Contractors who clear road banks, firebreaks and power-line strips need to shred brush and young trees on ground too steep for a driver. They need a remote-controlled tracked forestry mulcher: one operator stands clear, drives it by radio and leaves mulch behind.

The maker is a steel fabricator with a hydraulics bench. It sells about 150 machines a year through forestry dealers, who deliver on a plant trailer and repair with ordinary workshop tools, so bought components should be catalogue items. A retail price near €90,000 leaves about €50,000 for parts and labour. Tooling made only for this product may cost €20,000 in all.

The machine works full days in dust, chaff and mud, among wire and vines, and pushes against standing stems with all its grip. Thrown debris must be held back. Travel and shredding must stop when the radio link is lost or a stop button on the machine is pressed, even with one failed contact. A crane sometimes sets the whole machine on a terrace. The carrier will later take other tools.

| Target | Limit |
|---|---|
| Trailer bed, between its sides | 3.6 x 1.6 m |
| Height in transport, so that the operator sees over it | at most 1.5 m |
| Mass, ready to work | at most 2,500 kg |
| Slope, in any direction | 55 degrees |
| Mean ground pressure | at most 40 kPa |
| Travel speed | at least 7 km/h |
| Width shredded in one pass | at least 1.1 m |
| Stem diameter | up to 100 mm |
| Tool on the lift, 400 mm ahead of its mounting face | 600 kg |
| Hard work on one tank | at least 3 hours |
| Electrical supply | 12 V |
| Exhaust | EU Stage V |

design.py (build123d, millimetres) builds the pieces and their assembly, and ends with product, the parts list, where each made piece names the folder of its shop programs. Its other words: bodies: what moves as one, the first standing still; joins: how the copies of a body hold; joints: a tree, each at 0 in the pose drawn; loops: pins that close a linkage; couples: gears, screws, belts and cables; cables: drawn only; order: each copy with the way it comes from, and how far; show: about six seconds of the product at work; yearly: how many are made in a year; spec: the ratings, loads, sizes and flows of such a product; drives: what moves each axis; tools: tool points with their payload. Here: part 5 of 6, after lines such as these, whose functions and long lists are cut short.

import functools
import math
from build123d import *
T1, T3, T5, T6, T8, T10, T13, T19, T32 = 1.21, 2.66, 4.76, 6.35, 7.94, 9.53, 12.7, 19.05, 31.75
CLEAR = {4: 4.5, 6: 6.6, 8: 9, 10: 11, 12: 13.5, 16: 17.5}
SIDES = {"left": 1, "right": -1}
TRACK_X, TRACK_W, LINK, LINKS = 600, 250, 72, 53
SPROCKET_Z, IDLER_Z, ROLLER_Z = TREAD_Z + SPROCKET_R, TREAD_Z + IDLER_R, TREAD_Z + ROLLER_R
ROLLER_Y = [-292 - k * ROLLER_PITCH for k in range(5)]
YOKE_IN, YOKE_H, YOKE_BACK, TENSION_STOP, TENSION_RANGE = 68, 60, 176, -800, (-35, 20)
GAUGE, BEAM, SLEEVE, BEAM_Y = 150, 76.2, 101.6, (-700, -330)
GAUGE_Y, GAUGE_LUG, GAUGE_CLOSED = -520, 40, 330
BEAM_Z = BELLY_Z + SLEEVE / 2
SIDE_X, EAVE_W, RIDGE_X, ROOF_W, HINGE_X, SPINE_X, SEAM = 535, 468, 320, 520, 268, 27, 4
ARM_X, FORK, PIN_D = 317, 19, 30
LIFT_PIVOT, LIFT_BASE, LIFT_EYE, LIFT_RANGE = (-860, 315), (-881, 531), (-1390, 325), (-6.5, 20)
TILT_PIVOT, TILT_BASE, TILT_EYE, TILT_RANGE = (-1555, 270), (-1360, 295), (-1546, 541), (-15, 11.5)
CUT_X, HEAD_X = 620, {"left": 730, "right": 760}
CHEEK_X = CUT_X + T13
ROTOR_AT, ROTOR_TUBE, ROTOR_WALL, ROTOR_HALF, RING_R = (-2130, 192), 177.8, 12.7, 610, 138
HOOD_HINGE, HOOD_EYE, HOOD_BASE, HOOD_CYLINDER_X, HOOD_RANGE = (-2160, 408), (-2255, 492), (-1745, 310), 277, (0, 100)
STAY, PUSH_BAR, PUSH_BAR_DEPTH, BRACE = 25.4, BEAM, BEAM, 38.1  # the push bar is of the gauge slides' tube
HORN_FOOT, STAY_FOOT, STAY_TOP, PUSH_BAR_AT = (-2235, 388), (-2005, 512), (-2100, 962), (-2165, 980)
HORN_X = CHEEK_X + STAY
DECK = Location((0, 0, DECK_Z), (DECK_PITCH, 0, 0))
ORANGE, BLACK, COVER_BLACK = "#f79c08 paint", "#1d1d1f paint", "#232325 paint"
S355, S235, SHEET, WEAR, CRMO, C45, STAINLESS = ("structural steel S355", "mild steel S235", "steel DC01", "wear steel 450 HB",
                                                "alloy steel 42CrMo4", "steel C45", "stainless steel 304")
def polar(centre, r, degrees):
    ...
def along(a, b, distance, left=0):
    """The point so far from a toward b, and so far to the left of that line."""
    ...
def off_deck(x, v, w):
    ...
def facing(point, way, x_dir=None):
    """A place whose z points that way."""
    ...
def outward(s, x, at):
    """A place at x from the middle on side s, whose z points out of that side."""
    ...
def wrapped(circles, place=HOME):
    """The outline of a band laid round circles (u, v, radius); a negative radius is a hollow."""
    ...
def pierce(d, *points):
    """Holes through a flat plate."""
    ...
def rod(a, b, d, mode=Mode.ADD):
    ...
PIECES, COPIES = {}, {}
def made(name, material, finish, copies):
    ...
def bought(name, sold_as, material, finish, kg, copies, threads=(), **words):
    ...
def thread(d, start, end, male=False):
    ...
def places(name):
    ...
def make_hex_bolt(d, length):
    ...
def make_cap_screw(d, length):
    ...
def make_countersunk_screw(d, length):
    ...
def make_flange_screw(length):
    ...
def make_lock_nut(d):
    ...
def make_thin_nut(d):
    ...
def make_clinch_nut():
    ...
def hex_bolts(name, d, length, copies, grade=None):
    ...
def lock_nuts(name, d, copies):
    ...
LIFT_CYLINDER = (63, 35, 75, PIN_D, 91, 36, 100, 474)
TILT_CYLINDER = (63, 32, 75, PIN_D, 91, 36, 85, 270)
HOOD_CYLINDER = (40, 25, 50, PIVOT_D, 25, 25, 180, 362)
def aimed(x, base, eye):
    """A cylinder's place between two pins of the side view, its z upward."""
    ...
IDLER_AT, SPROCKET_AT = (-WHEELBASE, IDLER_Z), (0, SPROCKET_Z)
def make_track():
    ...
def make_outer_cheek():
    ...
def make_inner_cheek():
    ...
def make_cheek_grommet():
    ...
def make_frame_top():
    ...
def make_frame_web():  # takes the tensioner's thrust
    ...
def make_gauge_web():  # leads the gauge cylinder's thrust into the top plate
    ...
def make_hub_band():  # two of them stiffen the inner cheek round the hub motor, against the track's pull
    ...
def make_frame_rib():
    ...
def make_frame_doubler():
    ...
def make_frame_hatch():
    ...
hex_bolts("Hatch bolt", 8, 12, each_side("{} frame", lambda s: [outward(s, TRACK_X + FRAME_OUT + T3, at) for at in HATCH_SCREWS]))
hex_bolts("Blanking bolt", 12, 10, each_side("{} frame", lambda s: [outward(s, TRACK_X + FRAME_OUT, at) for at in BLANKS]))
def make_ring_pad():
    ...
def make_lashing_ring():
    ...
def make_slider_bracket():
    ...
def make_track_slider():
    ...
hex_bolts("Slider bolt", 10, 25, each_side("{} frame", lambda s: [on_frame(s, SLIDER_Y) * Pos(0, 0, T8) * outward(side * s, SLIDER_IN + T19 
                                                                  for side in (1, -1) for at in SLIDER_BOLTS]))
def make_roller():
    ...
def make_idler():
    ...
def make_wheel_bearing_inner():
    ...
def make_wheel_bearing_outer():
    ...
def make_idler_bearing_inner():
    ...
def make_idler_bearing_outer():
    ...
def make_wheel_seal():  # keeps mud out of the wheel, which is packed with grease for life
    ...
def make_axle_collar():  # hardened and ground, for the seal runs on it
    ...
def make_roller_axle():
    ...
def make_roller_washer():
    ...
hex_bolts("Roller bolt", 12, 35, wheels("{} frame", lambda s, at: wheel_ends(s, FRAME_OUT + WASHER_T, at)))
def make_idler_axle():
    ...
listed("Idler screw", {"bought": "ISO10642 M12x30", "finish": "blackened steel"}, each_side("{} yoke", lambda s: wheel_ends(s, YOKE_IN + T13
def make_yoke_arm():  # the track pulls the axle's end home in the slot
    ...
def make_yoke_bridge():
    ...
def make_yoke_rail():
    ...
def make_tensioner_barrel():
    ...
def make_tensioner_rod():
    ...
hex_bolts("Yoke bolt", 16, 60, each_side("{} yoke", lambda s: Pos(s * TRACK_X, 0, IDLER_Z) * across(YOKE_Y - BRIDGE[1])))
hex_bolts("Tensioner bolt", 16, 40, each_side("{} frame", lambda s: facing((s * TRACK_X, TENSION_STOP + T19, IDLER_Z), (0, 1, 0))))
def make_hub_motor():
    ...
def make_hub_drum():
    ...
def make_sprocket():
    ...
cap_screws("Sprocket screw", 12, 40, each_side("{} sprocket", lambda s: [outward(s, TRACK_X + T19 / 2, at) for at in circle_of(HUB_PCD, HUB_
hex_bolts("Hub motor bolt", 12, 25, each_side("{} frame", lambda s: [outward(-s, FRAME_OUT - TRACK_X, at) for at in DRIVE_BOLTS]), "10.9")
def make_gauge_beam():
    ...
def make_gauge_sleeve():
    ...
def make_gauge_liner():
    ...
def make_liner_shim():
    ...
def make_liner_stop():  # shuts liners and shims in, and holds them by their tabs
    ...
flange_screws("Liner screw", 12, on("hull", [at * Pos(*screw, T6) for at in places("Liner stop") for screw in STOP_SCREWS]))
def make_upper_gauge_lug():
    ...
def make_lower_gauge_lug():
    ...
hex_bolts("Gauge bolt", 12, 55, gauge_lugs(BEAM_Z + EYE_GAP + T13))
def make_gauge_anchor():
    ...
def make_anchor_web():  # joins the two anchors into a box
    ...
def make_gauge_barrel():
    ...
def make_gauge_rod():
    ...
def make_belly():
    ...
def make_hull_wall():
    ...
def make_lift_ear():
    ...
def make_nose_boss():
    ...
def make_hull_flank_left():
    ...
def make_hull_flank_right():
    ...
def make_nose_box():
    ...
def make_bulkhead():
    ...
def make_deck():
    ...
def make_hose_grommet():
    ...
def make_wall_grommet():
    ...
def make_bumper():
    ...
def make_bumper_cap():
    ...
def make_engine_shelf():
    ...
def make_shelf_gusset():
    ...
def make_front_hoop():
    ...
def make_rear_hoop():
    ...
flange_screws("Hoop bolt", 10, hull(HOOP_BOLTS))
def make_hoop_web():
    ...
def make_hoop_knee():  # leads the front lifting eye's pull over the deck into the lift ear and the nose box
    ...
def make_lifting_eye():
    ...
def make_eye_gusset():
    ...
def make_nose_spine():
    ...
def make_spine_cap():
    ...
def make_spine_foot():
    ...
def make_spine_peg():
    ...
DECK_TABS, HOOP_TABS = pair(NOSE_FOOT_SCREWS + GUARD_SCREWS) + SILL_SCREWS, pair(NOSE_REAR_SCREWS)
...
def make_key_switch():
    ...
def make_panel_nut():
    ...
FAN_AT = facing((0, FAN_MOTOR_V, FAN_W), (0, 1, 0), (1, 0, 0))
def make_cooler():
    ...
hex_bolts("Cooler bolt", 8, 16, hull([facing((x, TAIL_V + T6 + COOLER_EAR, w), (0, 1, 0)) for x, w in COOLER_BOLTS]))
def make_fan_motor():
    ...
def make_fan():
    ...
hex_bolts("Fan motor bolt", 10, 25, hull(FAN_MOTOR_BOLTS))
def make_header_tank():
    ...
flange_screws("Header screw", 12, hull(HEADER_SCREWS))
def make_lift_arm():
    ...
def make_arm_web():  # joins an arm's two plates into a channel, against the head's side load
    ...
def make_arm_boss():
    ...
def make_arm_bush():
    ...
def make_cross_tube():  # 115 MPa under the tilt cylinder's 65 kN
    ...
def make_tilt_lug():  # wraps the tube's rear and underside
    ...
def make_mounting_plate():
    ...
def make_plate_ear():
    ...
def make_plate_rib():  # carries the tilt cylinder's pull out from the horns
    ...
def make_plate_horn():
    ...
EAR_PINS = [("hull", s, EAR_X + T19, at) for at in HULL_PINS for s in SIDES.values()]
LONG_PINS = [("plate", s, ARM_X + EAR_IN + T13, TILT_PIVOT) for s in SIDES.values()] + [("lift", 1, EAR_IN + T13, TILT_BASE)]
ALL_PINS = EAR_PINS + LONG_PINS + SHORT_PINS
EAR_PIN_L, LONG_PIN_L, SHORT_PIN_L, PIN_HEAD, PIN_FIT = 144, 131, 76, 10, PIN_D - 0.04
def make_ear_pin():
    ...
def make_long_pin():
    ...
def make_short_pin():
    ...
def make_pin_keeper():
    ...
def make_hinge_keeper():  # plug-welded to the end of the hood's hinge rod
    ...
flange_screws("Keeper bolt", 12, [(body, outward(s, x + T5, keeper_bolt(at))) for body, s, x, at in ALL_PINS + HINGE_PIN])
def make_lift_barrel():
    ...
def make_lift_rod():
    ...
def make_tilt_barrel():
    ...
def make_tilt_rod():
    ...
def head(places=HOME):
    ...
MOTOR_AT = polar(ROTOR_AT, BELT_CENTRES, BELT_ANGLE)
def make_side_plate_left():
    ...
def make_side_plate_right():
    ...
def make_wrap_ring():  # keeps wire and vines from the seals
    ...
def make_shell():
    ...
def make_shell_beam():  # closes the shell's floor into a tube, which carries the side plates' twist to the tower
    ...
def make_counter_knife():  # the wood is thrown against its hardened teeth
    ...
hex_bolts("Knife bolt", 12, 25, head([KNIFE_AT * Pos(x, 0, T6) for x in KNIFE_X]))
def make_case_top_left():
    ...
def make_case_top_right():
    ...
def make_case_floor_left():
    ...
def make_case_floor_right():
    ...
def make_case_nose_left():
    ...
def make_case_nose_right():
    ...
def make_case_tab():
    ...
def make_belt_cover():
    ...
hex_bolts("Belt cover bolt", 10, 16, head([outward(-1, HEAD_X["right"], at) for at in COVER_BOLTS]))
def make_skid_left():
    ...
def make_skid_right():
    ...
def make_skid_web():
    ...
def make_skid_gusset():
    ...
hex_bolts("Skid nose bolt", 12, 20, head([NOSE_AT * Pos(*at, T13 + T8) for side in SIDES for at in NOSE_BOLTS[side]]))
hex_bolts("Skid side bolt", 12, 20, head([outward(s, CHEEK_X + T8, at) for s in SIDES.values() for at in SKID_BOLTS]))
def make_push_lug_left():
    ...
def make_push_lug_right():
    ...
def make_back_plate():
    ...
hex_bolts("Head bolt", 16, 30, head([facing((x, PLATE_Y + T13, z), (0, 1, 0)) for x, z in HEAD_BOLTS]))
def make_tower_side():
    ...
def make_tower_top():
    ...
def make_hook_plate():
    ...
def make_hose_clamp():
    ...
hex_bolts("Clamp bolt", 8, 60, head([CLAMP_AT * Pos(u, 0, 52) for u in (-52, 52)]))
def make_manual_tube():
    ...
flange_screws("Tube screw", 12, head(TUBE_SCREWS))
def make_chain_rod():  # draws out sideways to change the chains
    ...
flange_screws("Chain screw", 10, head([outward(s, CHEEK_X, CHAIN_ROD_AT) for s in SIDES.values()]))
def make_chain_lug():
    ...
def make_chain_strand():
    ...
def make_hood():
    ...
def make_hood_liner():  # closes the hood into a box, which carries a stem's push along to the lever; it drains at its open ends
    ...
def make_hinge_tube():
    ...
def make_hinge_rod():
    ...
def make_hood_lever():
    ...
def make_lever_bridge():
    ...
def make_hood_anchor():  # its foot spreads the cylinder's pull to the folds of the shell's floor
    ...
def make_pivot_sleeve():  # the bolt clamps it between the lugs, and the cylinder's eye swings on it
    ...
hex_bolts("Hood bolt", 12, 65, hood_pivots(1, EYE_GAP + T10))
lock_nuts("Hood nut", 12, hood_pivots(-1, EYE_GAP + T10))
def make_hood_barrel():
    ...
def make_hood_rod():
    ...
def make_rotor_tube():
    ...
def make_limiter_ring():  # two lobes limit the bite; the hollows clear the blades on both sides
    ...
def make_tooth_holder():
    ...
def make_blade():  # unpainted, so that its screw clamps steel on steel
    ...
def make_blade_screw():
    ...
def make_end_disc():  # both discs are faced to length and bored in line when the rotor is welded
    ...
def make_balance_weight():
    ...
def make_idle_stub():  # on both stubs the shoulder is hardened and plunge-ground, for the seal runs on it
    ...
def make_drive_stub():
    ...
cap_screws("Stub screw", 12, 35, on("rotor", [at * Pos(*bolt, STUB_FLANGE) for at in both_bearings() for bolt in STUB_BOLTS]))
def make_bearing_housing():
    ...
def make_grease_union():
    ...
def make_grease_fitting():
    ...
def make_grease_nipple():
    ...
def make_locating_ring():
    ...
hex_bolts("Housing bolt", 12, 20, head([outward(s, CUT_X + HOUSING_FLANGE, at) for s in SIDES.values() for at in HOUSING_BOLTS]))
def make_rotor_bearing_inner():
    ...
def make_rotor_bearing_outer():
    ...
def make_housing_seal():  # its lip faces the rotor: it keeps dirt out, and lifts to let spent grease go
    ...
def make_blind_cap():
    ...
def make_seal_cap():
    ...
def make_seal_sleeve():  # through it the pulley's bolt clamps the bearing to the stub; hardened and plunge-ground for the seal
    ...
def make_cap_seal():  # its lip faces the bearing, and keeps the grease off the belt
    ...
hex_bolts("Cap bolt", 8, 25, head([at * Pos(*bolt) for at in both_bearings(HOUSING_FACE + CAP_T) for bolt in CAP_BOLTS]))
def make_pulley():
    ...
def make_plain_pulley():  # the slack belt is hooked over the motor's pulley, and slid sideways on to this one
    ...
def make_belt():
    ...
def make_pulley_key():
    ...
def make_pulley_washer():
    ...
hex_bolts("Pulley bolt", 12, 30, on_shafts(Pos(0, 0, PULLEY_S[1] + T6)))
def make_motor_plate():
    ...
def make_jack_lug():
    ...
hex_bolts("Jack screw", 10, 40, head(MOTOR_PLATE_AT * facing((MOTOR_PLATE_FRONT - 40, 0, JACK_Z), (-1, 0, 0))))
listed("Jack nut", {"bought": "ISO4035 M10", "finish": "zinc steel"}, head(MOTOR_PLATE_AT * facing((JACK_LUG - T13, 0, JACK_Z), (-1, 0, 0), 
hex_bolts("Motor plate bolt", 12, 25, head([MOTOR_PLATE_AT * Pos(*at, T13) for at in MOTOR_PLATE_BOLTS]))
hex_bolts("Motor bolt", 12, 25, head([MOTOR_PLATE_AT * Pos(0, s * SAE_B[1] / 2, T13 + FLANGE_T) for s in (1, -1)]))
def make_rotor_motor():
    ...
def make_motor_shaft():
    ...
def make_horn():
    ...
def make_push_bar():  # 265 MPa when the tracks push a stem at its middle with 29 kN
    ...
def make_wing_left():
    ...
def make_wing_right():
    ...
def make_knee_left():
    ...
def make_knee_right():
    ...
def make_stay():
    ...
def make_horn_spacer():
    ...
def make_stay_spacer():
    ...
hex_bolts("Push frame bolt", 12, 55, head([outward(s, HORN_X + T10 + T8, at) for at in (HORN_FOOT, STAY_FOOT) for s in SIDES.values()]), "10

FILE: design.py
hex_bolts("Stay bolt", 12, 55, head([outward(s, HORN_X + T10, STAY_TOP) for s in SIDES.values()]), "10.9")
lock_nuts("Stay nut", 12, head([outward(-s, -CHEEK_X, STAY_TOP) for s in SIDES.values()]))

GUIDE_AT, GUIDE_LOOP = Pos(0, PUSH_BAR_AT[0] + PUSH_BAR_DEPTH / 2 + 26, PUSH_BAR_AT[1] - 6), (190, -1872, 880)


@made("Guide lug", S355, BLACK, head(GUIDE_AT))
def make_guide_lug():
    with BuildPart() as p:
        extrude(wrapped([(0, 0, 16), (-30, -26, 0), (30, -26, 0)]), T10)
        pierce(CLEAR[10], (0, 0))
    return p.part


@bought("Hose guide", "hose guide spring, close wound, 26 x 900, with tapped end block", "stainless spring steel 301", "chrome", 0.8, head(GUIDE_AT), [thread(10, (0, 0, 0), (0, 0, -20))])
def make_hose_guide():
    apex, r, coil = Vector(0, 0, -24), 78, 13
    reach = Vector(GUIDE_LOOP) - GUIDE_AT.position - apex
    loop = facing(apex, reach.cross(Vector(0, 0, 1).cross(reach)), reach)
    spread = math.degrees(math.asin(r / reach.length))
    ends = [polar((reach.length, 0), r, s * (90 + spread)) for s in (-1, 1)]
    path = Wire([Edge.make_line(along((0, 0), ends[0], 60), ends[0]), Edge.make_three_point_arc(ends[0], (reach.length + r, 0), ends[1]), Edge.make_line(ends[1], along((0, 0), ends[1], 60))])
    with BuildPart() as p:
        add(Solid.sweep(Face(Wire.make_circle(coil, Plane(origin=path @ 0, z_dir=path % 0))), path).moved(loop))
        for end in ends:
            rod(tuple((loop * Pos(*along((0, 0), end, 8))).position), tuple((loop * Pos(*along((0, 0), end, 70))).position), 6)
        rod((0, 0, -32), (0, 0, 0), 24)
        rod((0, 0, -20), (0, 0, 0), 10, Mode.SUBTRACT)
    return p.part


hex_bolts("Guide bolt", 10, 25, head(GUIDE_AT * Pos(0, 0, T10)))


if __name__ == "__main__":
    assembly = Compound(children=[
        *[at * make_track() for at in places("Track")],  # Track
        *[at * make_outer_cheek() for at in places("Outer cheek")],  # Outer cheek
        *[at * make_inner_cheek() for at in places("Inner cheek")],  # Inner cheek
        *[at * make_cheek_grommet() for at in places("Cheek grommet")],  # Cheek grommet
        *[at * make_frame_top() for at in places("Frame top")],  # Frame top
        *[at * make_frame_web() for at in places("Frame web")],  # Frame web
        *[at * make_gauge_web() for at in places("Gauge web")],  # Gauge web
        *[at * make_hub_band() for at in places("Hub band")],  # Hub band
        *[at * make_frame_rib() for at in places("Frame rib")],  # Frame rib
        *[at * make_frame_doubler() for at in places("Frame doubler")],  # Frame doubler
        *[at * make_frame_hatch() for at in places("Frame hatch")],  # Frame hatch
        *[at * make_hex_bolt(8, 12) for at in places("Hatch bolt")],  # Hatch bolt
        *[at * make_hex_bolt(12, 10) for at in places("Blanking bolt")],  # Blanking bolt
        *[at * make_ring_pad() for at in places("Ring pad")],  # Ring pad
        *[at * make_lashing_ring() for at in places("Lashing ring")],  # Lashing ring
        *[at * make_slider_bracket() for at in places("Slider bracket")],  # Slider bracket
        *[at * make_track_slider() for at in places("Track slider")],  # Track slider
        *[at * make_hex_bolt(10, 25) for at in places("Slider bolt")],  # Slider bolt
        *[at * make_roller() for at in places("Roller")],  # Roller
        *[at * make_idler() for at in places("Idler")],  # Idler
        *[at * make_wheel_bearing_inner() for at in places("Wheel bearing inner")],  # Wheel bearing inner
        *[at * make_wheel_bearing_outer() for at in places("Wheel bearing outer")],  # Wheel bearing outer
        *[at * make_idler_bearing_inner() for at in places("Idler bearing inner")],  # Idler bearing inner
        *[at * make_idler_bearing_outer() for at in places("Idler bearing outer")],  # Idler bearing outer
        *[at * make_wheel_seal() for at in places("Wheel seal")],  # Wheel seal
        *[at * make_axle_collar() for at in places("Axle collar")],  # Axle collar
        *[at * make_roller_axle() for at in places("Roller axle")],  # Roller axle
        *[at * make_roller_washer() for at in places("Roller washer")],  # Roller washer
        *[at * make_hex_bolt(12, 35) for at in places("Roller bolt")],  # Roller bolt
        *[at * make_idler_axle() for at in places("Idler axle")],  # Idler axle
        *[at * make_countersunk_screw(12, 30) for at in places("Idler screw")],  # Idler screw
        *[at * make_yoke_arm() for at in places("Yoke arm")],  # Yoke arm
        *[at * make_yoke_bridge() for at in places("Yoke bridge")],  # Yoke bridge
        *[at * make_yoke_rail() for at in places("Yoke rail")],  # Yoke rail
        *[at * make_tensioner_barrel() for at in places("Tensioner barrel")],  # Tensioner barrel
        *[at * make_tensioner_rod() for at in places("Tensioner rod")],  # Tensioner rod
        *[at * make_hex_bolt(16, 60) for at in places("Yoke bolt")],  # Yoke bolt
        *[at * make_hex_bolt(16, 40) for at in places("Tensioner bolt")],  # Tensioner bolt
        *[at * make_hub_motor() for at in places("Hub motor")],  # Hub motor
        *[at * make_hub_drum() for at in places("Hub drum")],  # Hub drum
        *[at * make_sprocket() for at in places("Sprocket")],  # Sprocket
        *[at * make_cap_screw(12, 40) for at in places("Sprocket screw")],  # Sprocket screw
        *[at * make_hex_bolt(12, 25) for at in places("Hub motor bolt")],  # Hub motor bolt
        *[at * make_gauge_beam() for at in places("Gauge beam")],  # Gauge beam
        *[at * make_gauge_sleeve() for at in places("Gauge sleeve")],  # Gauge sleeve
        *[at * make_gauge_liner() for at in places("Gauge liner")],  # Gauge liner
        *[at * make_liner_shim() for at in places("Liner shim")],  # Liner shim
        *[at * make_liner_stop() for at in places("Liner stop")],  # Liner stop
        *[at * make_flange_screw(12) for at in places("Liner screw")],  # Liner screw
        *[at * make_upper_gauge_lug() for at in places("Upper gauge lug")],  # Upper gauge lug
        *[at * make_lower_gauge_lug() for at in places("Lower gauge lug")],  # Lower gauge lug
        *[at * make_hex_bolt(12, 55) for at in places("Gauge bolt")],  # Gauge bolt
        *[at * make_gauge_anchor() for at in places("Gauge anchor")],  # Gauge anchor
        *[at * make_anchor_web() for at in places("Anchor web")],  # Anchor web
        *[at * make_gauge_barrel() for at in places("Gauge barrel")],  # Gauge barrel
        *[at * make_gauge_rod() for at in places("Gauge rod")],  # Gauge rod
        *[at * make_belly() for at in places("Belly")],  # Belly
        *[at * make_hull_wall() for at in places("Hull wall")],  # Hull wall
        *[at * make_lift_ear() for at in places("Lift ear")],  # Lift ear
        *[at * make_nose_boss() for at in places("Nose boss")],  # Nose boss
        *[at * make_hull_flank_left() for at in places("Hull flank left")],  # Hull flank left
        *[at * make_hull_flank_right() for at in places("Hull flank right")],  # Hull flank right
        *[at * make_nose_box() for at in places("Nose box")],  # Nose box
        *[at * make_bulkhead() for at in places("Bulkhead")],  # Bulkhead
        *[at * make_deck() for at in places("Deck")],  # Deck
        *[at * make_hose_grommet() for at in places("Hose grommet")],  # Hose grommet
        *[at * make_wall_grommet() for at in places("Wall grommet")],  # Wall grommet
        *[at * make_bumper() for at in places("Bumper")],  # Bumper
        *[at * make_bumper_cap() for at in places("Bumper cap")],  # Bumper cap
        *[at * make_engine_shelf() for at in places("Engine shelf")],  # Engine shelf
        *[at * make_shelf_gusset() for at in places("Shelf gusset")],  # Shelf gusset
        *[at * make_front_hoop() for at in places("Front hoop")],  # Front hoop
        *[at * make_rear_hoop() for at in places("Rear hoop")],  # Rear hoop
        *[at * make_flange_screw(10) for at in places("Hoop bolt")],  # Hoop bolt
        *[at * make_hoop_web() for at in places("Hoop web")],  # Hoop web
        *[at * make_hoop_knee() for at in places("Hoop knee")],  # Hoop knee
        *[at * make_lifting_eye() for at in places("Lifting eye")],  # Lifting eye
        *[at * make_eye_gusset() for at in places("Eye gusset")],  # Eye gusset
        *[at * make_nose_spine() for at in places("Nose spine")],  # Nose spine
        *[at * make_spine_cap() for at in places("Spine cap")],  # Spine cap
        *[at * make_spine_foot() for at in places("Spine foot")],  # Spine foot

        *[at * make_spine_peg() for at in places("Spine peg")],  # Spine peg
        *[at * make_cover_tab() for at in places("Cover tab")],  # Cover tab
        *[at * make_tail_side_frame() for at in places("Tail side frame")],  # Tail side frame
        *[at * make_tail_end_frame() for at in places("Tail end frame")],  # Tail end frame
        *[at * make_tail_rafter() for at in places("Tail rafter")],  # Tail rafter
        *[at * make_beacon_shelf() for at in places("Beacon shelf")],  # Beacon shelf
        *[at * make_nose_wall_left() for at in places("Nose wall left")],  # Nose wall left
        *[at * make_nose_wall_right() for at in places("Nose wall right")],  # Nose wall right
        *[at * make_nose_lid_left() for at in places("Nose lid left")],  # Nose lid left
        *[at * make_nose_lid_right() for at in places("Nose lid right")],  # Nose lid right
        *[at * make_fuel_filler() for at in places("Fuel filler")],  # Fuel filler
        *[at * make_hose_clip() for at in places("Hose clip")],  # Hose clip
        *[at * make_flange_screw(12) for at in places("Clip screw")],  # Clip screw
        *[at * make_clinch_nut() for at in places("Clip nut")],  # Clip nut
        *[at * make_flange_screw(10) for at in places("Mat screw")],  # Mat screw
        *[at * make_clinch_nut() for at in places("Mat nut")],  # Mat nut
        *[at * make_lamp_hood() for at in places("Lamp hood")],  # Lamp hood
        *[at * make_lamp() for at in places("Lamp")],  # Lamp
        *[at * make_lamp_lens() for at in places("Lamp lens")],  # Lamp lens
        *[at * make_grommet() for at in places("Grommet")],  # Grommet
        *[at * make_clinch_nut() for at in places("Lid nut")],  # Lid nut
        *[at * make_flange_screw(12) for at in places("Lamp screw")],  # Lamp screw
        *[at * make_flange_screw(12) for at in places("Lid screw")],  # Lid screw
        *[at * make_flange_screw(12) for at in places("Nose screw")],  # Nose screw
        *[at * make_door_left() for at in places("Door left")],  # Door left
        *[at * make_door_right() for at in places("Door right")],  # Door right
        *[at * make_console_panel() for at in places("Console panel")],  # Console panel
        *[at * make_flange_screw(12) for at in places("Panel screw")],  # Panel screw
        *[at * make_console_tray() for at in places("Console tray")],  # Console tray
        *[at * make_stop_pocket() for at in places("Stop pocket")],  # Stop pocket
        *[at * make_window_pane() for at in places("Window pane")],  # Window pane
        *[at * make_window_tape() for at in places("Window tape")],  # Window tape
        *[at * make_window_frame() for at in places("Window frame")],  # Window frame
        *[at * make_panel_leaf() for at in places("Panel leaf")],  # Panel leaf
        *[at * make_window_leaf() for at in places("Window leaf")],  # Window leaf
        *[at * make_flange_screw(12) for at in places("Leaf screw")],  # Leaf screw
        *[at * make_clinch_nut() for at in places("Leaf nut")],  # Leaf nut
        *[at * make_flange_screw(20) for at in places("Window screw")],  # Window screw
        *[at * make_lock_nut(6) for at in places("Window nut")],  # Window nut
        *[at * make_roof_left() for at in places("Roof left")],  # Roof left
        *[at * make_roof_right() for at in places("Roof right")],  # Roof right
        *[at * make_roof_spine() for at in places("Roof spine")],  # Roof spine
        *[at * make_flange_screw(12) for at in places("Spine screw")],  # Spine screw
        *[at * make_flange_screw(12) for at in places("Roof screw")],  # Roof screw
        *[at * make_hinge_pin() for at in places("Hinge pin")],  # Hinge pin
        *[at * make_hinge_socket() for at in places("Hinge socket")],  # Hinge socket
        *[at * make_latch_body() for at in places("Latch body")],  # Latch body
        *[at * make_latch_plug() for at in places("Latch plug")],  # Latch plug
        *[at * make_window_latch_body() for at in places("Window latch body")],  # Window latch body
        *[at * make_window_latch_plug() for at in places("Window latch plug")],  # Window latch plug
        *[at * make_latch_tongue() for at in places("Latch tongue")],  # Latch tongue
        *[at * make_tongue_screw() for at in places("Tongue screw")],  # Tongue screw
        *[at * make_latch_catch_left() for at in places("Latch catch left")],  # Latch catch left
        *[at * make_latch_catch_right() for at in places("Latch catch right")],  # Latch catch right
        *[at * make_strut_foot() for at in places("Strut foot")],  # Strut foot
        *[at * make_strut_lug() for at in places("Strut lug")],  # Strut lug
        *[at * make_strut_tube() for at in places("Strut tube")],  # Strut tube
        *[at * make_strut_rod() for at in places("Strut rod")],  # Strut rod
        *[at * make_light_strut_tube() for at in places("Light strut tube")],  # Light strut tube
        *[at * make_light_strut_rod() for at in places("Light strut rod")],  # Light strut rod
        *[at * make_strut_screw() for at in places("Strut screw")],  # Strut screw
        *[at * make_guard_panel() for at in places("Guard panel")],  # Guard panel
        *[at * make_flange_screw(12) for at in places("Guard screw")],  # Guard screw
        *[at * make_flange_screw(10) for at in places("Guard top screw")],  # Guard top screw
        *[at * make_guard_left() for at in places("Guard left")],  # Guard left
        *[at * make_guard_right() for at in places("Guard right")],  # Guard right
        *[at * make_coupler_plate_left() for at in places("Coupler plate left")],  # Coupler plate left
        *[at * make_coupler_plate_right() for at in places("Coupler plate right")],  # Coupler plate right
        *[at * make_main_coupler() for at in places("Main coupler")],  # Main coupler
        *[at * make_coupler_cap() for at in places("Coupler cap")],  # Coupler cap
        *[at * make_line_coupler() for at in places("Line coupler")],  # Line coupler
        *[at * make_spare_coupler() for at in places("Spare coupler")],  # Spare coupler
        *[at * make_dust_cap() for at in places("Dust cap")],  # Dust cap
        *[at * make_tail_side() for at in places("Tail side")],  # Tail side
        *[at * make_tail_roof() for at in places("Tail roof")],  # Tail roof
        *[at * make_aerial() for at in places("Aerial")],  # Aerial
        *[at * make_clinch_nut() for at in places("Header nut")],  # Header nut
        *[at * make_flange_screw(12) for at in places("Tail screw")],  # Tail screw
        *[at * make_grille() for at in places("Grille")],  # Grille
        *[at * make_flange_screw(12) for at in places("Grille screw")],  # Grille screw
        *[at * make_stack_flange() for at in places("Stack flange")],  # Stack flange
        *[at * make_stack_foot() for at in places("Stack foot")],  # Stack foot
        *[at * make_stack_segment() for at in places("Stack segment")],  # Stack segment
        *[at * make_stack_mouth() for at in places("Stack mouth")],  # Stack mouth
        *[at * make_flange_screw(12) for at in places("Stack screw")],  # Stack screw
        *[at * make_clinch_nut() for at in places("Stack nut")],  # Stack nut
        *[at * make_cage_ring() for at in places("Cage ring")],  # Cage ring
        *[at * make_cage_bar() for at in places("Cage bar")],  # Cage bar
        *[at * make_cage_lid() for at in places("Cage lid")],  # Cage lid
        *[at * make_beacon() for at in places("Beacon")],  # Beacon
        *[at * make_flange_screw(12) for at in places("Beacon screw")],  # Beacon screw
        *[at * make_flange_screw(12) for at in places("Cage screw")],  # Cage screw
        *[at * make_engine() for at in places("Engine")],  # Engine
        *[at * make_engine_mount() for at in places("Engine mount")],  # Engine mount
        *[at * make_rebound_cushion() for at in places("Rebound cushion")],  # Rebound cushion
        *[at * make_hex_bolt(12, 110) for at in places("Engine bolt")],  # Engine bolt
        *[at * make_exhaust_filter() for at in places("Exhaust filter")],  # Exhaust filter
        *[at * make_hex_bolt(10, 20) for at in places("Filter bolt")],  # Filter bolt
        *[at * make_air_cleaner() for at in places("Air cleaner")],  # Air cleaner
        *[at * make_hex_bolt(8, 16) for at in places("Cleaner bolt")],  # Cleaner bolt
        *[at * make_travel_pump() for at in places("Travel pump")],  # Travel pump
        *[at * make_rotor_pump() for at in places("Rotor pump")],  # Rotor pump
        *[at * make_gear_pump() for at in places("Gear pump")],  # Gear pump
        *[at * make_hex_bolt(12, 30) for at in places("Pump bolt")],  # Pump bolt
        *[at * make_tank_trough() for at in places("Tank trough")],  # Tank trough
        *[at * make_tank_lid() for at in places("Tank lid")],  # Tank lid
        *[at * make_tank_front() for at in places("Tank front")],  # Tank front
        *[at * make_oil_tank_trough() for at in places("Oil tank trough")],  # Oil tank trough
        *[at * make_oil_tank_lid() for at in places("Oil tank lid")],  # Oil tank lid
        *[at * make_oil_tank_front() for at in places("Oil tank front")],  # Oil tank front
        *[at * make_tank_baffle() for at in places("Tank baffle")],  # Tank baffle
        *[at * make_tank_flange() for at in places("Tank flange")],  # Tank flange
        *[at * make_fuel_pick_up() for at in places("Fuel pick-up")],  # Fuel pick-up
        *[at * make_return_filter() for at in places("Return filter")],  # Return filter
        *[at * make_flange_screw(12) for at in places("Flange screw")],  # Flange screw
        *[at * make_tank_filler() for at in places("Tank filler")],  # Tank filler
        *[at * make_fuel_neck() for at in places("Fuel neck")],  # Fuel neck
        *[at * make_suction_port() for at in places("Suction port")],  # Suction port
        *[at * make_oil_port() for at in places("Oil port")],  # Oil port
        *[at * make_tank_drain() for at in places("Tank drain")],  # Tank drain
        *[at * make_flange_screw(10) for at in places("Tank bolt")],  # Tank bolt
        *[at * make_valve_block() for at in places("Valve block")],  # Valve block
        *[at * make_flange_screw(16) for at in places("Valve bolt")],  # Valve bolt
        *[at * make_battery() for at in places("Battery")],  # Battery
        *[at * make_pole_fuse() for at in places("Pole fuse")],  # Pole fuse
        *[at * make_pole_clamp() for at in places("Pole clamp")],  # Pole clamp
        *[at * make_battery_strap() for at in places("Battery strap")],  # Battery strap
        *[at * make_battery_stop() for at in places("Battery stop")],  # Battery stop
        *[at * make_flange_screw(10) for at in places("Strap bolt")],  # Strap bolt
        *[at * make_controller() for at in places("Controller")],  # Controller
        *[at * make_receiver() for at in places("Receiver")],  # Receiver
        *[at * make_flange_screw(12) for at in places("Unit screw")],  # Unit screw
        *[at * make_fuse_post() for at in places("Fuse post")],  # Fuse post
        *[at * make_fuse_box() for at in places("Fuse box")],  # Fuse box
        *[at * make_fuse_lid() for at in places("Fuse lid")],  # Fuse lid
        *[at * make_cable_gland() for at in places("Cable gland")],  # Cable gland
        *[at * make_fuse_board() for at in places("Fuse board")],  # Fuse board
        *[at * make_flange_screw(10) for at in places("Fuse box screw")],  # Fuse box screw
        *[at * make_cap_screw(3, 8) for at in places("Board screw")],  # Board screw
        *[at * make_cap_screw(4, 25) for at in places("Fuse lid screw")],  # Fuse lid screw
        *[at * make_display() for at in places("Display")],  # Display
        *[at * make_flange_screw(12) for at in places("Display screw")],  # Display screw
        *[at * make_stop_button() for at in places("Stop button")],  # Stop button
        *[at * make_key_switch() for at in places("Key switch")],  # Key switch
        *[at * make_panel_nut() for at in places("Panel nut")],  # Panel nut
        *[at * make_cooler() for at in places("Cooler")],  # Cooler
        *[at * make_hex_bolt(8, 16) for at in places("Cooler bolt")],  # Cooler bolt
        *[at * make_fan_motor() for at in places("Fan motor")],  # Fan motor
        *[at * make_fan() for at in places("Fan")],  # Fan
        *[at * make_hex_bolt(10, 25) for at in places("Fan motor bolt")],  # Fan motor bolt
        *[at * make_header_tank() for at in places("Header tank")],  # Header tank
        *[at * make_flange_screw(12) for at in places("Header screw")],  # Header screw
        *[at * make_lift_arm() for at in places("Lift arm")],  # Lift arm
        *[at * make_arm_web() for at in places("Arm web")],  # Arm web
        *[at * make_arm_boss() for at in places("Arm boss")],  # Arm boss
        *[at * make_arm_bush() for at in places("Arm bush")],  # Arm bush
        *[at * make_cross_tube() for at in places("Cross tube")],  # Cross tube
        *[at * make_tilt_lug() for at in places("Tilt lug")],  # Tilt lug
        *[at * make_mounting_plate() for at in places("Mounting plate")],  # Mounting plate
        *[at * make_plate_ear() for at in places("Plate ear")],  # Plate ear
        *[at * make_plate_rib() for at in places("Plate rib")],  # Plate rib
        *[at * make_plate_horn() for at in places("Plate horn")],  # Plate horn
        *[at * make_ear_pin() for at in places("Ear pin")],  # Ear pin
        *[at * make_long_pin() for at in places("Long pin")],  # Long pin
        *[at * make_short_pin() for at in places("Short pin")],  # Short pin
        *[at * make_pin_keeper() for at in places("Pin keeper")],  # Pin keeper
        *[at * make_hinge_keeper() for at in places("Hinge keeper")],  # Hinge keeper
        *[at * make_flange_screw(12) for at in places("Keeper bolt")],  # Keeper bolt
        *[at * make_lift_barrel() for at in places("Lift barrel")],  # Lift barrel
        *[at * make_lift_rod() for at in places("Lift rod")],  # Lift rod
        *[at * make_tilt_barrel() for at in places("Tilt barrel")],  # Tilt barrel
        *[at * make_tilt_rod() for at in places("Tilt rod")],  # Tilt rod
        *[at * make_side_plate_left() for at in places("Side plate left")],  # Side plate left
        *[at * make_side_plate_right() for at in places("Side plate right")],  # Side plate right
        *[at * make_wrap_ring() for at in places("Wrap ring")],  # Wrap ring
        *[at * make_shell() for at in places("Shell")],  # Shell
        *[at * make_shell_beam() for at in places("Shell beam")],  # Shell beam
        *[at * make_counter_knife() for at in places("Counter knife")],  # Counter knife
        *[at * make_hex_bolt(12, 25) for at in places("Knife bolt")],  # Knife bolt
        *[at * make_case_top_left() for at in places("Case top left")],  # Case top left
        *[at * make_case_top_right() for at in places("Case top right")],  # Case top right
        *[at * make_case_floor_left() for at in places("Case floor left")],  # Case floor left
        *[at * make_case_floor_right() for at in places("Case floor right")],  # Case floor right
        *[at * make_case_nose_left() for at in places("Case nose left")],  # Case nose left
        *[at * make_case_nose_right() for at in places("Case nose right")],  # Case nose right
        *[at * make_case_tab() for at in places("Case tab")],  # Case tab
        *[at * make_belt_cover() for at in places("Belt cover")],  # Belt cover
        *[at * make_hex_bolt(10, 16) for at in places("Belt cover bolt")],  # Belt cover bolt
        *[at * make_skid_left() for at in places("Skid left")],  # Skid left
        *[at * make_skid_right() for at in places("Skid right")],  # Skid right
        *[at * make_skid_web() for at in places("Skid web")],  # Skid web
        *[at * make_skid_gusset() for at in places("Skid gusset")],  # Skid gusset
        *[at * make_hex_bolt(12, 20) for at in places("Skid nose bolt")],  # Skid nose bolt
        *[at * make_hex_bolt(12, 20) for at in places("Skid side bolt")],  # Skid side bolt
        *[at * make_push_lug_left() for at in places("Push lug left")],  # Push lug left
        *[at * make_push_lug_right() for at in places("Push lug right")],  # Push lug right
        *[at * make_back_plate() for at in places("Back plate")],  # Back plate
        *[at * make_hex_bolt(16, 30) for at in places("Head bolt")],  # Head bolt
        *[at * make_tower_side() for at in places("Tower side")],  # Tower side
        *[at * make_tower_top() for at in places("Tower top")],  # Tower top
        *[at * make_hook_plate() for at in places("Hook plate")],  # Hook plate
        *[at * make_hose_clamp() for at in places("Hose clamp")],  # Hose clamp
        *[at * make_hex_bolt(8, 60) for at in places("Clamp bolt")],  # Clamp bolt
        *[at * make_manual_tube() for at in places("Manual tube")],  # Manual tube
        *[at * make_flange_screw(12) for at in places("Tube screw")],  # Tube screw
        *[at * make_chain_rod() for at in places("Chain rod")],  # Chain rod
        *[at * make_flange_screw(10) for at in places("Chain screw")],  # Chain screw
        *[at * make_chain_lug() for at in places("Chain lug")],  # Chain lug
        *[at * make_chain_strand() for at in places("Chain strand")],  # Chain strand
        *[at * make_hood() for at in places("Hood")],  # Hood
        *[at * make_hood_liner() for at in places("Hood liner")],  # Hood liner
        *[at * make_hinge_tube() for at in places("Hinge tube")],  # Hinge tube
        *[at * make_hinge_rod() for at in places("Hinge rod")],  # Hinge rod
        *[at * make_hood_lever() for at in places("Hood lever")],  # Hood lever
        *[at * make_lever_bridge() for at in places("Lever bridge")],  # Lever bridge
        *[at * make_hood_anchor() for at in places("Hood anchor")],  # Hood anchor
        *[at * make_pivot_sleeve() for at in places("Pivot sleeve")],  # Pivot sleeve
        *[at * make_hex_bolt(12, 65) for at in places("Hood bolt")],  # Hood bolt
        *[at * make_lock_nut(12) for at in places("Hood nut")],  # Hood nut
        *[at * make_hood_barrel() for at in places("Hood barrel")],  # Hood barrel
        *[at * make_hood_rod() for at in places("Hood rod")],  # Hood rod
        *[at * make_rotor_tube() for at in places("Rotor tube")],  # Rotor tube
        *[at * make_limiter_ring() for at in places("Limiter ring")],  # Limiter ring
        *[at * make_tooth_holder() for at in places("Tooth holder")],  # Tooth holder
        *[at * make_blade() for at in places("Blade")],  # Blade
        *[at * make_blade_screw() for at in places("Blade screw")],  # Blade screw
        *[at * make_end_disc() for at in places("End disc")],  # End disc
        *[at * make_balance_weight() for at in places("Balance weight")],  # Balance weight
        *[at * make_idle_stub() for at in places("Idle stub")],  # Idle stub
        *[at * make_drive_stub() for at in places("Drive stub")],  # Drive stub
        *[at * make_cap_screw(12, 35) for at in places("Stub screw")],  # Stub screw
        *[at * make_bearing_housing() for at in places("Bearing housing")],  # Bearing housing
        *[at * make_grease_union() for at in places("Grease union")],  # Grease union
        *[at * make_grease_fitting() for at in places("Grease fitting")],  # Grease fitting
        *[at * make_grease_nipple() for at in places("Grease nipple")],  # Grease nipple
        *[at * make_locating_ring() for at in places("Locating ring")],  # Locating ring
        *[at * make_hex_bolt(12, 20) for at in places("Housing bolt")],  # Housing bolt
        *[at * make_rotor_bearing_inner() for at in places("Rotor bearing inner")],  # Rotor bearing inner
        *[at * make_rotor_bearing_outer() for at in places("Rotor bearing outer")],  # Rotor bearing outer
        *[at * make_housing_seal() for at in places("Housing seal")],  # Housing seal
        *[at * make_blind_cap() for at in places("Blind cap")],  # Blind cap
        *[at * make_seal_cap() for at in places("Seal cap")],  # Seal cap
        *[at * make_seal_sleeve() for at in places("Seal sleeve")],  # Seal sleeve
        *[at * make_cap_seal() for at in places("Cap seal")],  # Cap seal
        *[at * make_hex_bolt(8, 25) for at in places("Cap bolt")],  # Cap bolt
        *[at * make_pulley() for at in places("Pulley")],  # Pulley
        *[at * make_plain_pulley() for at in places("Plain pulley")],  # Plain pulley
        *[at * make_belt() for at in places("Belt")],  # Belt
        *[at * make_pulley_key() for at in places("Pulley key")],  # Pulley key
        *[at * make_pulley_washer() for at in places("Pulley washer")],  # Pulley washer
        *[at * make_hex_bolt(12, 30) for at in places("Pulley bolt")],  # Pulley bolt
        *[at * make_motor_plate() for at in places("Motor plate")],  # Motor plate
        *[at * make_jack_lug() for at in places("Jack lug")],  # Jack lug
        *[at * make_hex_bolt(10, 40) for at in places("Jack screw")],  # Jack screw
        *[at * make_thin_nut(10) for at in places("Jack nut")],  # Jack nut
        *[at * make_hex_bolt(12, 25) for at in places("Motor plate bolt")],  # Motor plate bolt
        *[at * make_hex_bolt(12, 25) for at in places("Motor bolt")],  # Motor bolt
        *[at * make_rotor_motor() for at in places("Rotor motor")],  # Rotor motor
        *[at * make_motor_shaft() for at in places("Motor shaft")],  # Motor shaft
        *[at * make_horn() for at in places("Horn")],  # Horn
        *[at * make_push_bar() for at in places("Push bar")],  # Push bar
        *[at * make_wing_left() for at in places("Wing left")],  # Wing left
        *[at * make_wing_right() for at in places("Wing right")],  # Wing right
        *[at * make_knee_left() for at in places("Knee left")],  # Knee left
        *[at * make_knee_right() for at in places("Knee right")],  # Knee right
        *[at * make_stay() for at in places("Stay")],  # Stay
        *[at * make_horn_spacer() for at in places("Horn spacer")],  # Horn spacer
        *[at * make_stay_spacer() for at in places("Stay spacer")],  # Stay spacer
        *[at * make_hex_bolt(12, 55) for at in places("Push frame bolt")],  # Push frame bolt
        *[at * make_hex_bolt(12, 55) for at in places("Stay bolt")],  # Stay bolt
        *[at * make_lock_nut(12) for at in places("Stay nut")],  # Stay nut
        *[at * make_guide_lug() for at in places("Guide lug")],  # Guide lug
        *[at * make_hose_guide() for at in places("Hose guide")],  # Hose guide
        *[at * make_hex_bolt(10, 25) for at in places("Guide bolt")],  # Guide bolt
    ])

# ---------------------------------------------------------------- product

def copies(name, *numbers):
    return [f"{name}-{k}" for k in numbers or range(1, len(COPIES[name]) + 1)]


def named(what):
    """A piece's name stands for all its copies."""
    return copies(what) if isinstance(what, str) else what


def sided(name, side):
    """The copies of a piece on the left or right: the first or the second half."""
    half = len(COPIES[name]) // 2
    return copies(name)[:half] if side == "left" else copies(name)[half:]


def place_of(copy):
    name, number = copy.rsplit("-", 1)
    return COPIES[name][int(number) - 1][1]


def joined(kind, first, *others):
    """Joins the first to each of the others; the longer list of copies is shared out evenly over the shorter."""
    joins = []
    for a, b in ((named(first), named(other)) for other in others):
        count = max(len(a), len(b))
        joins += [[a[k * len(a) // count], b[k * len(b) // count], kind] for k in range(count)]
    return joins


weld, press = functools.partial(joined, "weld"), functools.partial(joined, "press")
both = lambda name: [f"{name} {side}-1" for side in SIDES]
PINS, WHEELS = copies("Ear pin") + copies("Long pin") + copies("Short pin"), copies("Roller") + copies("Idler")

JOINS = [  # welds are MIG, and TIG on the stack and the tanks
    *weld("Outer cheek", "Frame top", "Frame web", "Gauge web", "Frame rib", "Frame doubler", "Ring pad", copies("Lashing ring", 1, 3), "Gauge beam", copies("Yoke rail", 1, 2, 5, 6)),
    *weld("Inner cheek", "Frame top", "Frame web", "Gauge web", "Hub band", "Gauge beam", copies("Yoke rail", 3, 4, 7, 8), copies("Upper gauge lug", 1, 2), copies("Lower gauge lug", 1, 2)),
    *weld("Frame top", "Slider bracket", "Gauge web"), *weld("Ring pad", copies("Lashing ring", 2, 4)), *weld("Yoke arm", "Yoke bridge"),
    *weld("Belly", "Hull wall", "Nose box", "Bulkhead", "Gauge anchor", "Anchor web", "Gauge sleeve", "Bumper", "Tail end frame", both("Hull flank")),
    *weld("Hull wall", "Bulkhead", "Engine shelf", "Shelf gusset", both("Hull flank"), *[copies("Gauge sleeve", k) for k in (1, 2)]),
    *weld("Gauge anchor", copies("Upper gauge lug", 3, 4), copies("Lower gauge lug", 3, 4)), *[join for k in (1, 2) for join in weld("Gauge anchor", copies("Anchor web", k))],
    *weld("Engine shelf", "Shelf gusset"), *weld("Bumper", "Bumper cap"), *weld("Nose box", "Bulkhead", "Nose boss"), *weld("Hull wall", "Lift ear"), *weld("Fuse post", copies("Hoop web", 2)),
    *weld("Deck", "Hull wall", "Lift ear", "Nose box", both("Hull flank"), "Fuse post", "Front hoop", "Rear hoop", "Hoop web", "Nose spine", copies("Cover tab")[:len(DECK_TABS)]),
    *weld("Front hoop", copies("Hoop web", 1), copies("Lifting eye", 1, 3), copies("Eye gusset", 1, 3), "Nose spine", copies("Cover tab")[len(DECK_TABS):]),
    *weld("Rear hoop", copies("Hoop web", 2), copies("Lifting eye", 2, 4), copies("Eye gusset", 2, 4), "Tail side frame", "Tail rafter", "Beacon shelf"),
    *weld("Hoop knee", "Deck", copies("Hoop web", 1)), *weld("Lifting eye", "Eye gusset"), *weld("Spine cap", "Nose spine", "Spine foot", "Spine peg"), *weld("Tail end frame", "Tail side frame", "Tail rafter"),
    *weld("Lamp hood", both("Nose lid")), *weld("Console panel", "Console tray", "Stop pocket"), *joined("glue", "Lamp lens", "Lamp"), *joined("glue", "Window tape", "Window pane", "Window frame"),
    *weld("Fuel filler", "Nose lid left"), *press("Clip nut", "Nose wall right"), *press(copies("Mat nut")[:-1], both("Nose lid")), *press(copies("Mat nut")[-1:], "Console panel"),
    *press("Lid nut", both("Nose lid")), *press("Header nut", "Tail roof"), *press("Stack nut", "Roof left"), *press("Leaf nut", "Console panel"),
    *joined("clamp", "Battery", "Pole fuse", "Pole clamp"), *press("Coupler cap", "Main coupler"),  # the cap's ring is stretched over the coupler
    *weld("Hinge pin", both("Roof")), *weld(both("Door"), "Hinge socket", "Strut lug"), *weld("Deck", "Strut foot", both("Latch catch"), "Battery stop"),
    *weld(both("Guard"), "Guard panel", both("Coupler plate")), *weld("Guard panel", both("Coupler plate")),
    *weld("Stack foot", "Stack flange", copies("Stack segment", 1)), *weld(copies("Stack segment", 2), copies("Stack segment", 1), "Stack mouth"),
    *weld("Cage bar", "Cage ring", "Cage lid"), *weld("Tank trough", "Tank lid", "Tank front", copies("Tank baffle", 1, 2)),
    *weld("Tank lid", "Tank front", "Fuel neck", copies("Tank flange", 1), copies("Tank drain", 1)),
    *weld("Oil tank trough", "Oil tank lid", "Oil tank front", "Suction port", copies("Tank baffle", 3), copies("Oil port", 1)),
    *weld("Oil tank lid", "Oil tank front", "Tank filler", copies("Tank flange", 2), copies("Tank drain", 2), copies("Oil port", 2)),
    *weld("Lift arm", "Arm web", copies("Arm boss", 1, 3), copies("Arm boss", 2, 4)), *press("Arm bush", "Arm boss"), *weld("Cross tube", copies("Lift arm", 2, 4), "Tilt lug"),
    *weld("Mounting plate", "Plate ear", "Plate horn", "Plate rib"), *[join for k in (1, 2) for join in weld("Plate horn", copies("Plate rib", k))],
    *weld("Pin keeper", PINS), *weld("Hinge keeper", "Hinge rod"),
    *weld(both("Side plate"), "Shell", "Shell beam", "Wrap ring", both("Case top"), both("Case floor"), both("Case nose")),
    *weld(both("Case top"), both("Case nose"), both("Case floor"), both("Push lug")), *weld(both("Case floor"), both("Case nose")),
    *weld("Case top right", copies("Case tab", 1, 2, 3)), *weld("Case floor right", copies("Case tab", 4)), *weld("Side plate right", "Jack lug"),
    *weld("Shell", "Shell beam", "Tower side", "Hook plate", "Hood anchor", "Chain lug"), *weld("Back plate", "Tower side", "Hook plate"), *weld("Tower top", "Tower side"),
    *weld(both("Skid"), "Skid web", "Skid gusset"), *weld("Skid web", "Skid gusset"),
    *joined("linked", "Chain strand", "Chain rod"),  # the top links hang on the rod, between the side plates
    *weld("Hood", "Hinge tube", "Hood lever"), *weld("Hood liner", "Hood", "Hinge tube"), *weld("Hood lever", "Lever bridge"), *weld("Case top right", "Grease union"),
    *weld("Rotor tube", "End disc", "Limiter ring", "Tooth holder"), *weld("End disc", "Balance weight"),
    *press("Roller", "Wheel bearing outer"), *press("Idler", "Idler bearing outer"), *press(WHEELS, "Wheel seal"),
    *press("Rotor bearing inner", copies("Idle stub") + copies("Drive stub")), *press("Bearing housing", "Housing seal"), *press("Seal cap", "Cap seal"),
    *weld("Horn", "Push bar", both("Wing"), both("Knee")), *weld("Push bar", both("Wing"), both("Knee"), "Guide lug"),
]

BODIES = {"hull": []}
for piece, standing in COPIES.items():
    for number, (body, _) in enumerate(standing, 1):
        BODIES.setdefault(body, []).append(f"{piece}-{number}")

# ---------------------------------------------------------------- joints

X, Y, Z = Vector(1, 0, 0), Vector(0, 1, 0), Vector(0, 0, 1)
UP, AFT = Plane(DECK).z_dir, Plane(DECK).y_dir
listing = lambda v: [round(c, 4) for c in v]
JOINTS, LOOPS, COUPLES, DRIVES = [], [], [], []


def joint(name, kind, parent, at, axis, span=None, moves=None, **words):
    JOINTS.append({"name": name, "type": kind, "on": parent, "moves": moves or name, "at": listing(at), "axis": listing(axis), **({"range": list(span)} if span else {}), **words})


def drive(name, fixed, moving, rated, peak, speed):
    DRIVES.append({"joint": name, "by": [fixed, moving], "rated": rated, "peak": peak, "speed": speed, "brake": name not in ("rotor", "fan")})


def ram(name, size, parent, child, x, base, eye):
    """A cylinder between two links: the barrel swings, the rod slides, and its eye closes the loop."""
    out = math.dist(base, eye) - size[7]
    joint(f"{name} barrel", "hinge", parent, (x, *base), X)
    joint(f"{name} rod", "slide", f"{name} barrel", (x, *base), Plane(aimed(x, base, eye)).x_dir, (-round(out, 1), round(size[6] - out, 1)))
    LOOPS.append({"between": [f"{name} rod", child], "at": [x, *eye], "axis": listing(X)})


for n, (side, s) in enumerate(SIDES.items(), 1):
    frame, x = f"{side} frame", s * TRACK_X
    joint(f"{side} gauge", "slide", "hull", (x, GAUGE_Y, BEAM_Z), X * s, (0, GAUGE), frame)
    joint(f"{side} sprocket", "hinge", frame, (x, *SPROCKET_AT), X)
    joint(f"{side} yoke", "slide", frame, (x, TENSION_STOP, IDLER_Z), -Y, TENSION_RANGE)
    joint(f"{side} idler", "hinge", f"{side} yoke", (x, *IDLER_AT), X)
    COUPLES.append({"follows": f"{side} idler", "drive": f"{side} sprocket", "between": [f"Idler-{n}", f"Sprocket-{n}"], "belt": f"Track-{n}"})
    for k, (y, roller) in enumerate(zip(ROLLER_Y, sided("Roller", side)), 1):
        joint(f"{side} roller {k}", "hinge", frame, (x, y, ROLLER_Z), X)
        COUPLES.append({"follows": f"{side} roller {k}", "drive": f"{side} sprocket", "between": [roller, f"Sprocket-{n}"], "belt": f"Track-{n}"})
    drive(f"{side} gauge", f"Gauge barrel-{n}", f"Gauge rod-{n}", 26000, 30000, 40)
    drive(f"{side} sprocket", f"Hub motor-{n}", f"Hub drum-{n}", 2500, 3200, 600)
    drive(f"{side} yoke", f"Tensioner barrel-{n}", f"Tensioner rod-{n}", 7800, 11800, 10)
joint("lift", "hinge", "hull", (0, *LIFT_PIVOT), -X, LIFT_RANGE)
joint("tilt", "hinge", "lift", (0, *TILT_PIVOT), -X, TILT_RANGE, "plate")
joint("hood", "hinge", "plate", (0, *HOOD_HINGE), -X, HOOD_RANGE)
joint("rotor", "hinge", "plate", (0, *ROTOR_AT), X)
joint("motor shaft", "hinge", "plate", (-CUT_X, *MOTOR_AT), X)
joint("fan", "hinge", "hull", (DECK * FAN_AT).position, AFT)
for side, s in SIDES.items():
    ram(f"{side} lift", LIFT_CYLINDER, "hull", "lift", s * ARM_X, LIFT_BASE, LIFT_EYE)
for n, (side, s) in enumerate(SIDES.items(), 1):
    door, strut_end = f"{side} door", strut_at(s) * Pos(STRUT_L, 0, STRUT_EYE / 2)
    joint(door, "hinge", "hull", off_deck(s * HINGE_X, HINGE_V[s][0], DOOR_AXIS[1]), AFT * -s, DOOR_RANGE, after={f"{side} latch": 90}, holds_by=STRUTS[side])
    joint(f"{side} latch", "hinge", door, (DECK * LATCHES[s < 0]).position, X * s, (0, 90), holds_by=[f"Latch body-{n}", f"Latch plug-{n}"])
    joint(f"{side} strut tube", "hinge", "hull", (strut_at(s) * Pos(0, 0, STRUT_EYE / 2)).position, AFT)
    joint(f"{side} strut rod", "slide", f"{side} strut tube", strut_end.position, Plane(strut_end).x_dir, (-3, round(STRUT_STROKE, 2)))
    LOOPS.append({"between": [f"{side} strut rod", door], "at": listing(strut_end.position), "axis": listing(AFT)})
joint("window", "hinge", "hull", (DECK * WINDOW_HINGES[0] * Pos(0, 0, KNUCKLE_Z)).position, -UP, WINDOW_RANGE, after={"window latch": 90}, holds_by="hand")
joint("window latch", "hinge", "window", (DECK * WINDOW_LATCH_AT).position, X, (0, 90), holds_by=["Window latch body-1", "Window latch plug-1"])
ram("tilt", TILT_CYLINDER, "lift", "plate", 0, TILT_BASE, TILT_EYE)
ram("hood", HOOD_CYLINDER, "plate", "hood", HOOD_CYLINDER_X, HOOD_BASE, HOOD_EYE)
COUPLES.append({"follows": "motor shaft", "drive": "rotor", "between": ["Pulley-1", "Plain pulley-1"], "belt": "Belt-1"})
# Cylinders are rated on the rod side and at their shortest lever: 180 bar at work, 210 at the relief valve.
drive("lift", "Lift barrel-1", "Lift rod-1", 15900, 18500, 15)  # the two lift cylinders give this together; one is named
drive("tilt", "Tilt barrel-1", "Tilt rod-1", 6200, 7200, 25)
drive("hood", "Hood barrel-1", "Hood rod-1", 640, 750, 40)
drive("rotor", "Rotor motor-1", "Motor shaft-1", 125, 135, 15000)
drive("fan", "Fan motor-1", "Fan-1", 14, 17, 15000)

# ---------------------------------------------------------------- order of assembly

CLEAR_OF = 1500


def put(what, way=None, travel=CLEAR_OF):
    return {"put": named(what), **({"from": listing(way.normalized()), "travel": travel} if way is not None else {})}


def led(what, *moves):
    return {"put": named(what), "path": [listing(move) for move in moves]}


def laid(what, how):
    return {"put": named(what), "in_place": how}


def sideways(what):
    """The first half of the copies comes from the left, the second from the right."""
    half = len(named(what)) // 2
    return [put(part, X * s) for part, s in ((named(what)[:half], 1), (named(what)[half:], -1))]


def axial(*what, travel=60, axis=Z):
    """Each copy goes in along its own axis; those that share a direction share a step."""
    steps = []
    for batch in what:
        ways = {}
        for copy in named(batch):
            ways.setdefault(tuple(listing((place_of(copy) * Pos(axis)).position - place_of(copy).position)), []).append(copy)
        steps += [put(together, Vector(way), travel) for way, together in ways.items()]
    return steps


def group(name, *steps):
    return {"group": name, "steps": list(steps)}


def fitted(name, steps, way, travel=CLEAR_OF):
    """A group that is built aside and then put in."""
    return [group(name, *steps), put([f"@{name}"], way, travel)]


def ends(name, n):
    return copies(name, 2 * n - 1, 2 * n)


def wheel_steps(wheel, axle):
    """One bearing is pressed in, then the axle is passed through it, and the second bearing is pressed home on its shoulder."""
    n = WHEELS.index(wheel) + 1
    near, far = map(list, zip(*[(copies(f"Wheel bearing {race}") + copies(f"Idler bearing {race}"))[2 * n - 2:2 * n] for race in ("outer", "inner")]))
    return [put([wheel]), *axial(far), *axial([axle], travel=200), *axial(near, ends("Wheel seal", n), ends("Axle collar", n))]


def pin_steps(k):
    """A pin with its keeper and nipple goes in from the keeper's side."""
    out, travel = X * ALL_PINS[k - 1][1], 10 + (EAR_PIN_L if k <= len(EAR_PINS) else LONG_PIN_L if k <= len(EAR_PINS + LONG_PINS) else SHORT_PIN_L)
    unit = [put([PINS[k - 1]]), put(copies("Pin keeper", k), out), put(copies("Grease nipple", k), out, 20)]
    return [*fitted(f"pin {k}", unit, out, travel), put(copies("Keeper bolt", k), out, 30)]


def track_steps(side):
    s, n = SIDES[side], 1 + (side == "right")
    mine, out = lambda name: sided(name, side), X * s
    steps = [put(mine("Inner cheek")), put(mine("Gauge beam"), -out), put(mine("Frame web") + mine("Gauge web"), out), put(mine("Yoke rail")[2:], out),
             *[put([band], -out) for band in mine("Hub band")],
             put(copies("Upper gauge lug", n) + copies("Lower gauge lug", n), -out),
             *fitted(f"{side} outer cheek", [put(mine("Outer cheek")), put(mine("Yoke rail")[:2], -out), put(mine("Frame rib") + mine("Frame doubler") + mine("Ring pad"), out),
                                            put(mine("Lashing ring"), out)], out),
             put(mine("Frame top"), Z), put(mine("Slider bracket"), Z), put(mine("Track slider"), Z), *axial(mine("Slider bolt"), travel=40),
             put(mine("Hub motor") + mine("Hub drum"), out), *axial(mine("Hub motor bolt")), put(mine("Sprocket"), out), *axial(mine("Sprocket screw"))]
    for roller, axle in zip(mine("Roller"), mine("Roller axle")):
        steps += fitted(f"{roller} unit", wheel_steps(roller, axle), -Z)
    yoke = [put(mine("Yoke bridge")), *axial(mine("Yoke arm")), put(mine("Tensioner barrel") + mine("Tensioner rod"), Y), *axial(mine("Yoke bolt")),
            *fitted(f"{side} idler wheel", wheel_steps(f"Idler-{n}", f"Idler axle-{n}"), -Y), *axial(mine("Idler screw"))]
    return [*steps, *axial(mine("Roller washer"), mine("Roller bolt"), mine("Cheek grommet")), *fitted(f"{side} idler unit", yoke, -Y), *axial(mine("Tensioner bolt")),
            put(mine("Frame hatch"), out), *axial(mine("Hatch bolt"), mine("Blanking bolt"))]


HULL_STEPS = [
    put("Belly"), put("Gauge anchor", Z), put("Anchor web", Z), put("Gauge sleeve", Z), put("Hull wall", Z),
    put(copies("Lower gauge lug", 3, 4), Z), put(copies("Upper gauge lug", 3, 4), Z), put("Bulkhead", UP), put("Nose box", UP), *axial("Nose boss"), put("Lift ear", UP),
    put("Shelf gusset", UP), put("Engine shelf", UP),
    *sideways(both("Hull flank")), put("Bumper", Y), *axial("Bumper cap"), put("Deck", UP), put("Hoop web", UP), put("Hoop knee", UP), put(copies("Front hoop") + copies("Rear hoop"), UP),
    put("Lifting eye", UP), put("Eye gusset", UP), put("Nose spine", -AFT), put("Spine cap", UP - AFT), *axial("Spine foot", "Spine peg"),
    put("Tail end frame", UP), *sideways("Tail side frame"),
    put("Tail rafter", AFT), put("Beacon shelf", UP), *axial("Cover tab"), put(copies("Strut foot") + both("Latch catch") + copies("Battery stop"), UP),
    led("Fuse post", X * 60, AFT * -350, UP * CLEAR_OF), put("Liner shim", X), put("Gauge liner", X), *axial("Liner stop", "Liner screw", "Hoop bolt"), *axial("Hose grommet", "Wall grommet", travel=20)]

MACHINERY_STEPS = [
    *[step for n, s in enumerate(SIDES.values(), 1) for step in fitted(
        f"gauge cylinder {n}", [put([f"Gauge barrel-{n}", f"Gauge rod-{n}"]), *axial(copies("Pivot sleeve", n + 2, n + 4))], X * s)], *axial(copies("Gauge bolt", 3, 4), travel=80),
    *fitted("cooler", [put(["Cooler-1", "Fan motor-1", "Fan-1"]), *axial("Fan motor bolt")], AFT), *axial("Cooler bolt"), led("Grille", AFT * 14, UP * CLEAR_OF), *axial("Grille screw"),
    *axial("Engine mount"), *[led(sided("Rebound cushion", side), UP * -10, X * s * -120, UP * CLEAR_OF) for side, s in SIDES.items()],
    put("Engine", UP), *[led(sided("Engine bolt", side), UP * 340, X * s * CLEAR_OF) for side, s in SIDES.items()],
    *[led(what, AFT * -35, X * 28 * (what == "Gear pump") + UP * 20, UP * 200, AFT * back, UP * CLEAR_OF) for n, (name, back) in enumerate((("Travel pump", -55), ("Rotor pump", 150), ("Gear pump", 250)))
      for what in (name, copies("Pump bolt", 2 * n + 1, 2 * n + 2))],
    group("fuel tank", put("Tank trough"), put(copies("Tank baffle", 1, 2), UP), put("Tank lid", UP), put("Tank front", -AFT), *axial("Fuel neck", copies("Tank flange", 1), copies("Tank drain", 1)),
          put("Fuel pick-up", UP), *axial(copies("Flange screw")[:6])),
    group("oil tank", put("Oil tank trough"), put(copies("Tank baffle", 3), UP), put("Oil tank lid", UP), put("Oil tank front", -AFT),
          *axial("Tank filler", "Suction port", "Oil port", copies("Tank flange", 2), copies("Tank drain", 2)), put("Return filter", UP), *axial(copies("Flange screw")[6:])),
    led(["@fuel tank"], UP * 45, X * CLEAR_OF), put(["@oil tank"], UP),
    *axial("Tank bolt"), put(copies("Exhaust filter") + copies("Air cleaner"), UP), *axial("Filter bolt", "Cleaner bolt", travel=30),
    put(["Valve block-1", "Battery-1", "Controller-1", "Receiver-1"], UP), put(["Battery strap-1", "Pole fuse-1", "Pole clamp-1"], UP),
    *axial("Valve bolt", "Strap bolt", "Unit screw", travel=25),
    *fitted("fuse box", [put("Fuse box"), *axial("Cable gland", "Fuse board", "Board screw", "Fuse lid", "Fuse lid screw", travel=80)], -X), *axial("Fuse box screw", travel=CLEAR_OF)]

WINDOW_STEPS = [put("Window frame"), put("Window tape", -X), put("Window pane", -X), put(copies("Window leaf") + copies("Panel leaf"), X), *axial("Window screw", "Window nut"),
                put(["Window latch body-1", "Window latch plug-1"], X), *axial(copies("Panel nut", 5))]
CONSOLE_STEPS = [put("Console panel"), *axial("Leaf nut", copies("Mat nut", 7), copies("Mat screw", 7)), put(["Console tray-1", "Stop pocket-1"], -X), put(["Display-1", "Stop button-1", "Key switch-1"], X),
                 *axial("Display screw", copies("Panel nut", 1, 2)), *fitted("window", WINDOW_STEPS, X), *axial("Leaf screw"),
                 *axial(copies("Latch tongue", 3), axis=-Z), *axial(copies("Tongue screw", 3))]
ROOF_STEPS = [put("Roof spine"), put(both("Roof"), UP), *axial("Stack nut", "Spine screw"), put(copies("Hinge pin") + copies("Hinge socket"), UP),
              *sideways(both("Door")), put("Strut lug", -UP), *sideways(["Latch body-1", "Latch plug-1", "Latch body-2", "Latch plug-2"]),
              *axial(copies("Panel nut", 3, 4)), *axial(copies("Latch tongue", 1, 2), axis=-Z), *axial(copies("Tongue screw", 1, 2))]
STACK_STEPS = [put("Stack flange"), *axial("Stack foot", copies("Stack segment", 1), copies("Stack segment", 2), "Stack mouth")]


def cover_steps(side):
    s, mine = SIDES[side], lambda name: sided(name, side)
    mats = slice(0, 3) if s > 0 else slice(3, 6)
    lid = [put(f"Nose lid {side}"), *axial(mine("Lid nut"), copies("Mat nut")[mats], copies("Mat screw")[mats], copies("Grommet", 1 + (s < 0)), travel=20),
           *[put("Fuel filler", UP)] * (s > 0), put(mine("Lamp") + mine("Lamp lens"), UP), *axial(mine("Lamp screw")), put(mine("Lamp hood"), UP)]
    wall = [put(f"Nose wall {side}", X * s - AFT)] if s > 0 else fitted("right nose wall", [put("Nose wall right"), *axial("Clip nut", "Hose clip", "Clip screw")], X * s - AFT)
    guard = [put(mine("Guard panel")), put(f"Guard {side}", X * s), put(f"Coupler plate {side}", -AFT)]
    return [*fitted(f"{side} nose lid", lid, UP), *wall, *fitted(f"{side} guard", guard, X * s),
            led(mine("Guard screw"), X * s * 25, UP * -50, X * s * CLEAR_OF), *axial(mine("Guard top screw"))]
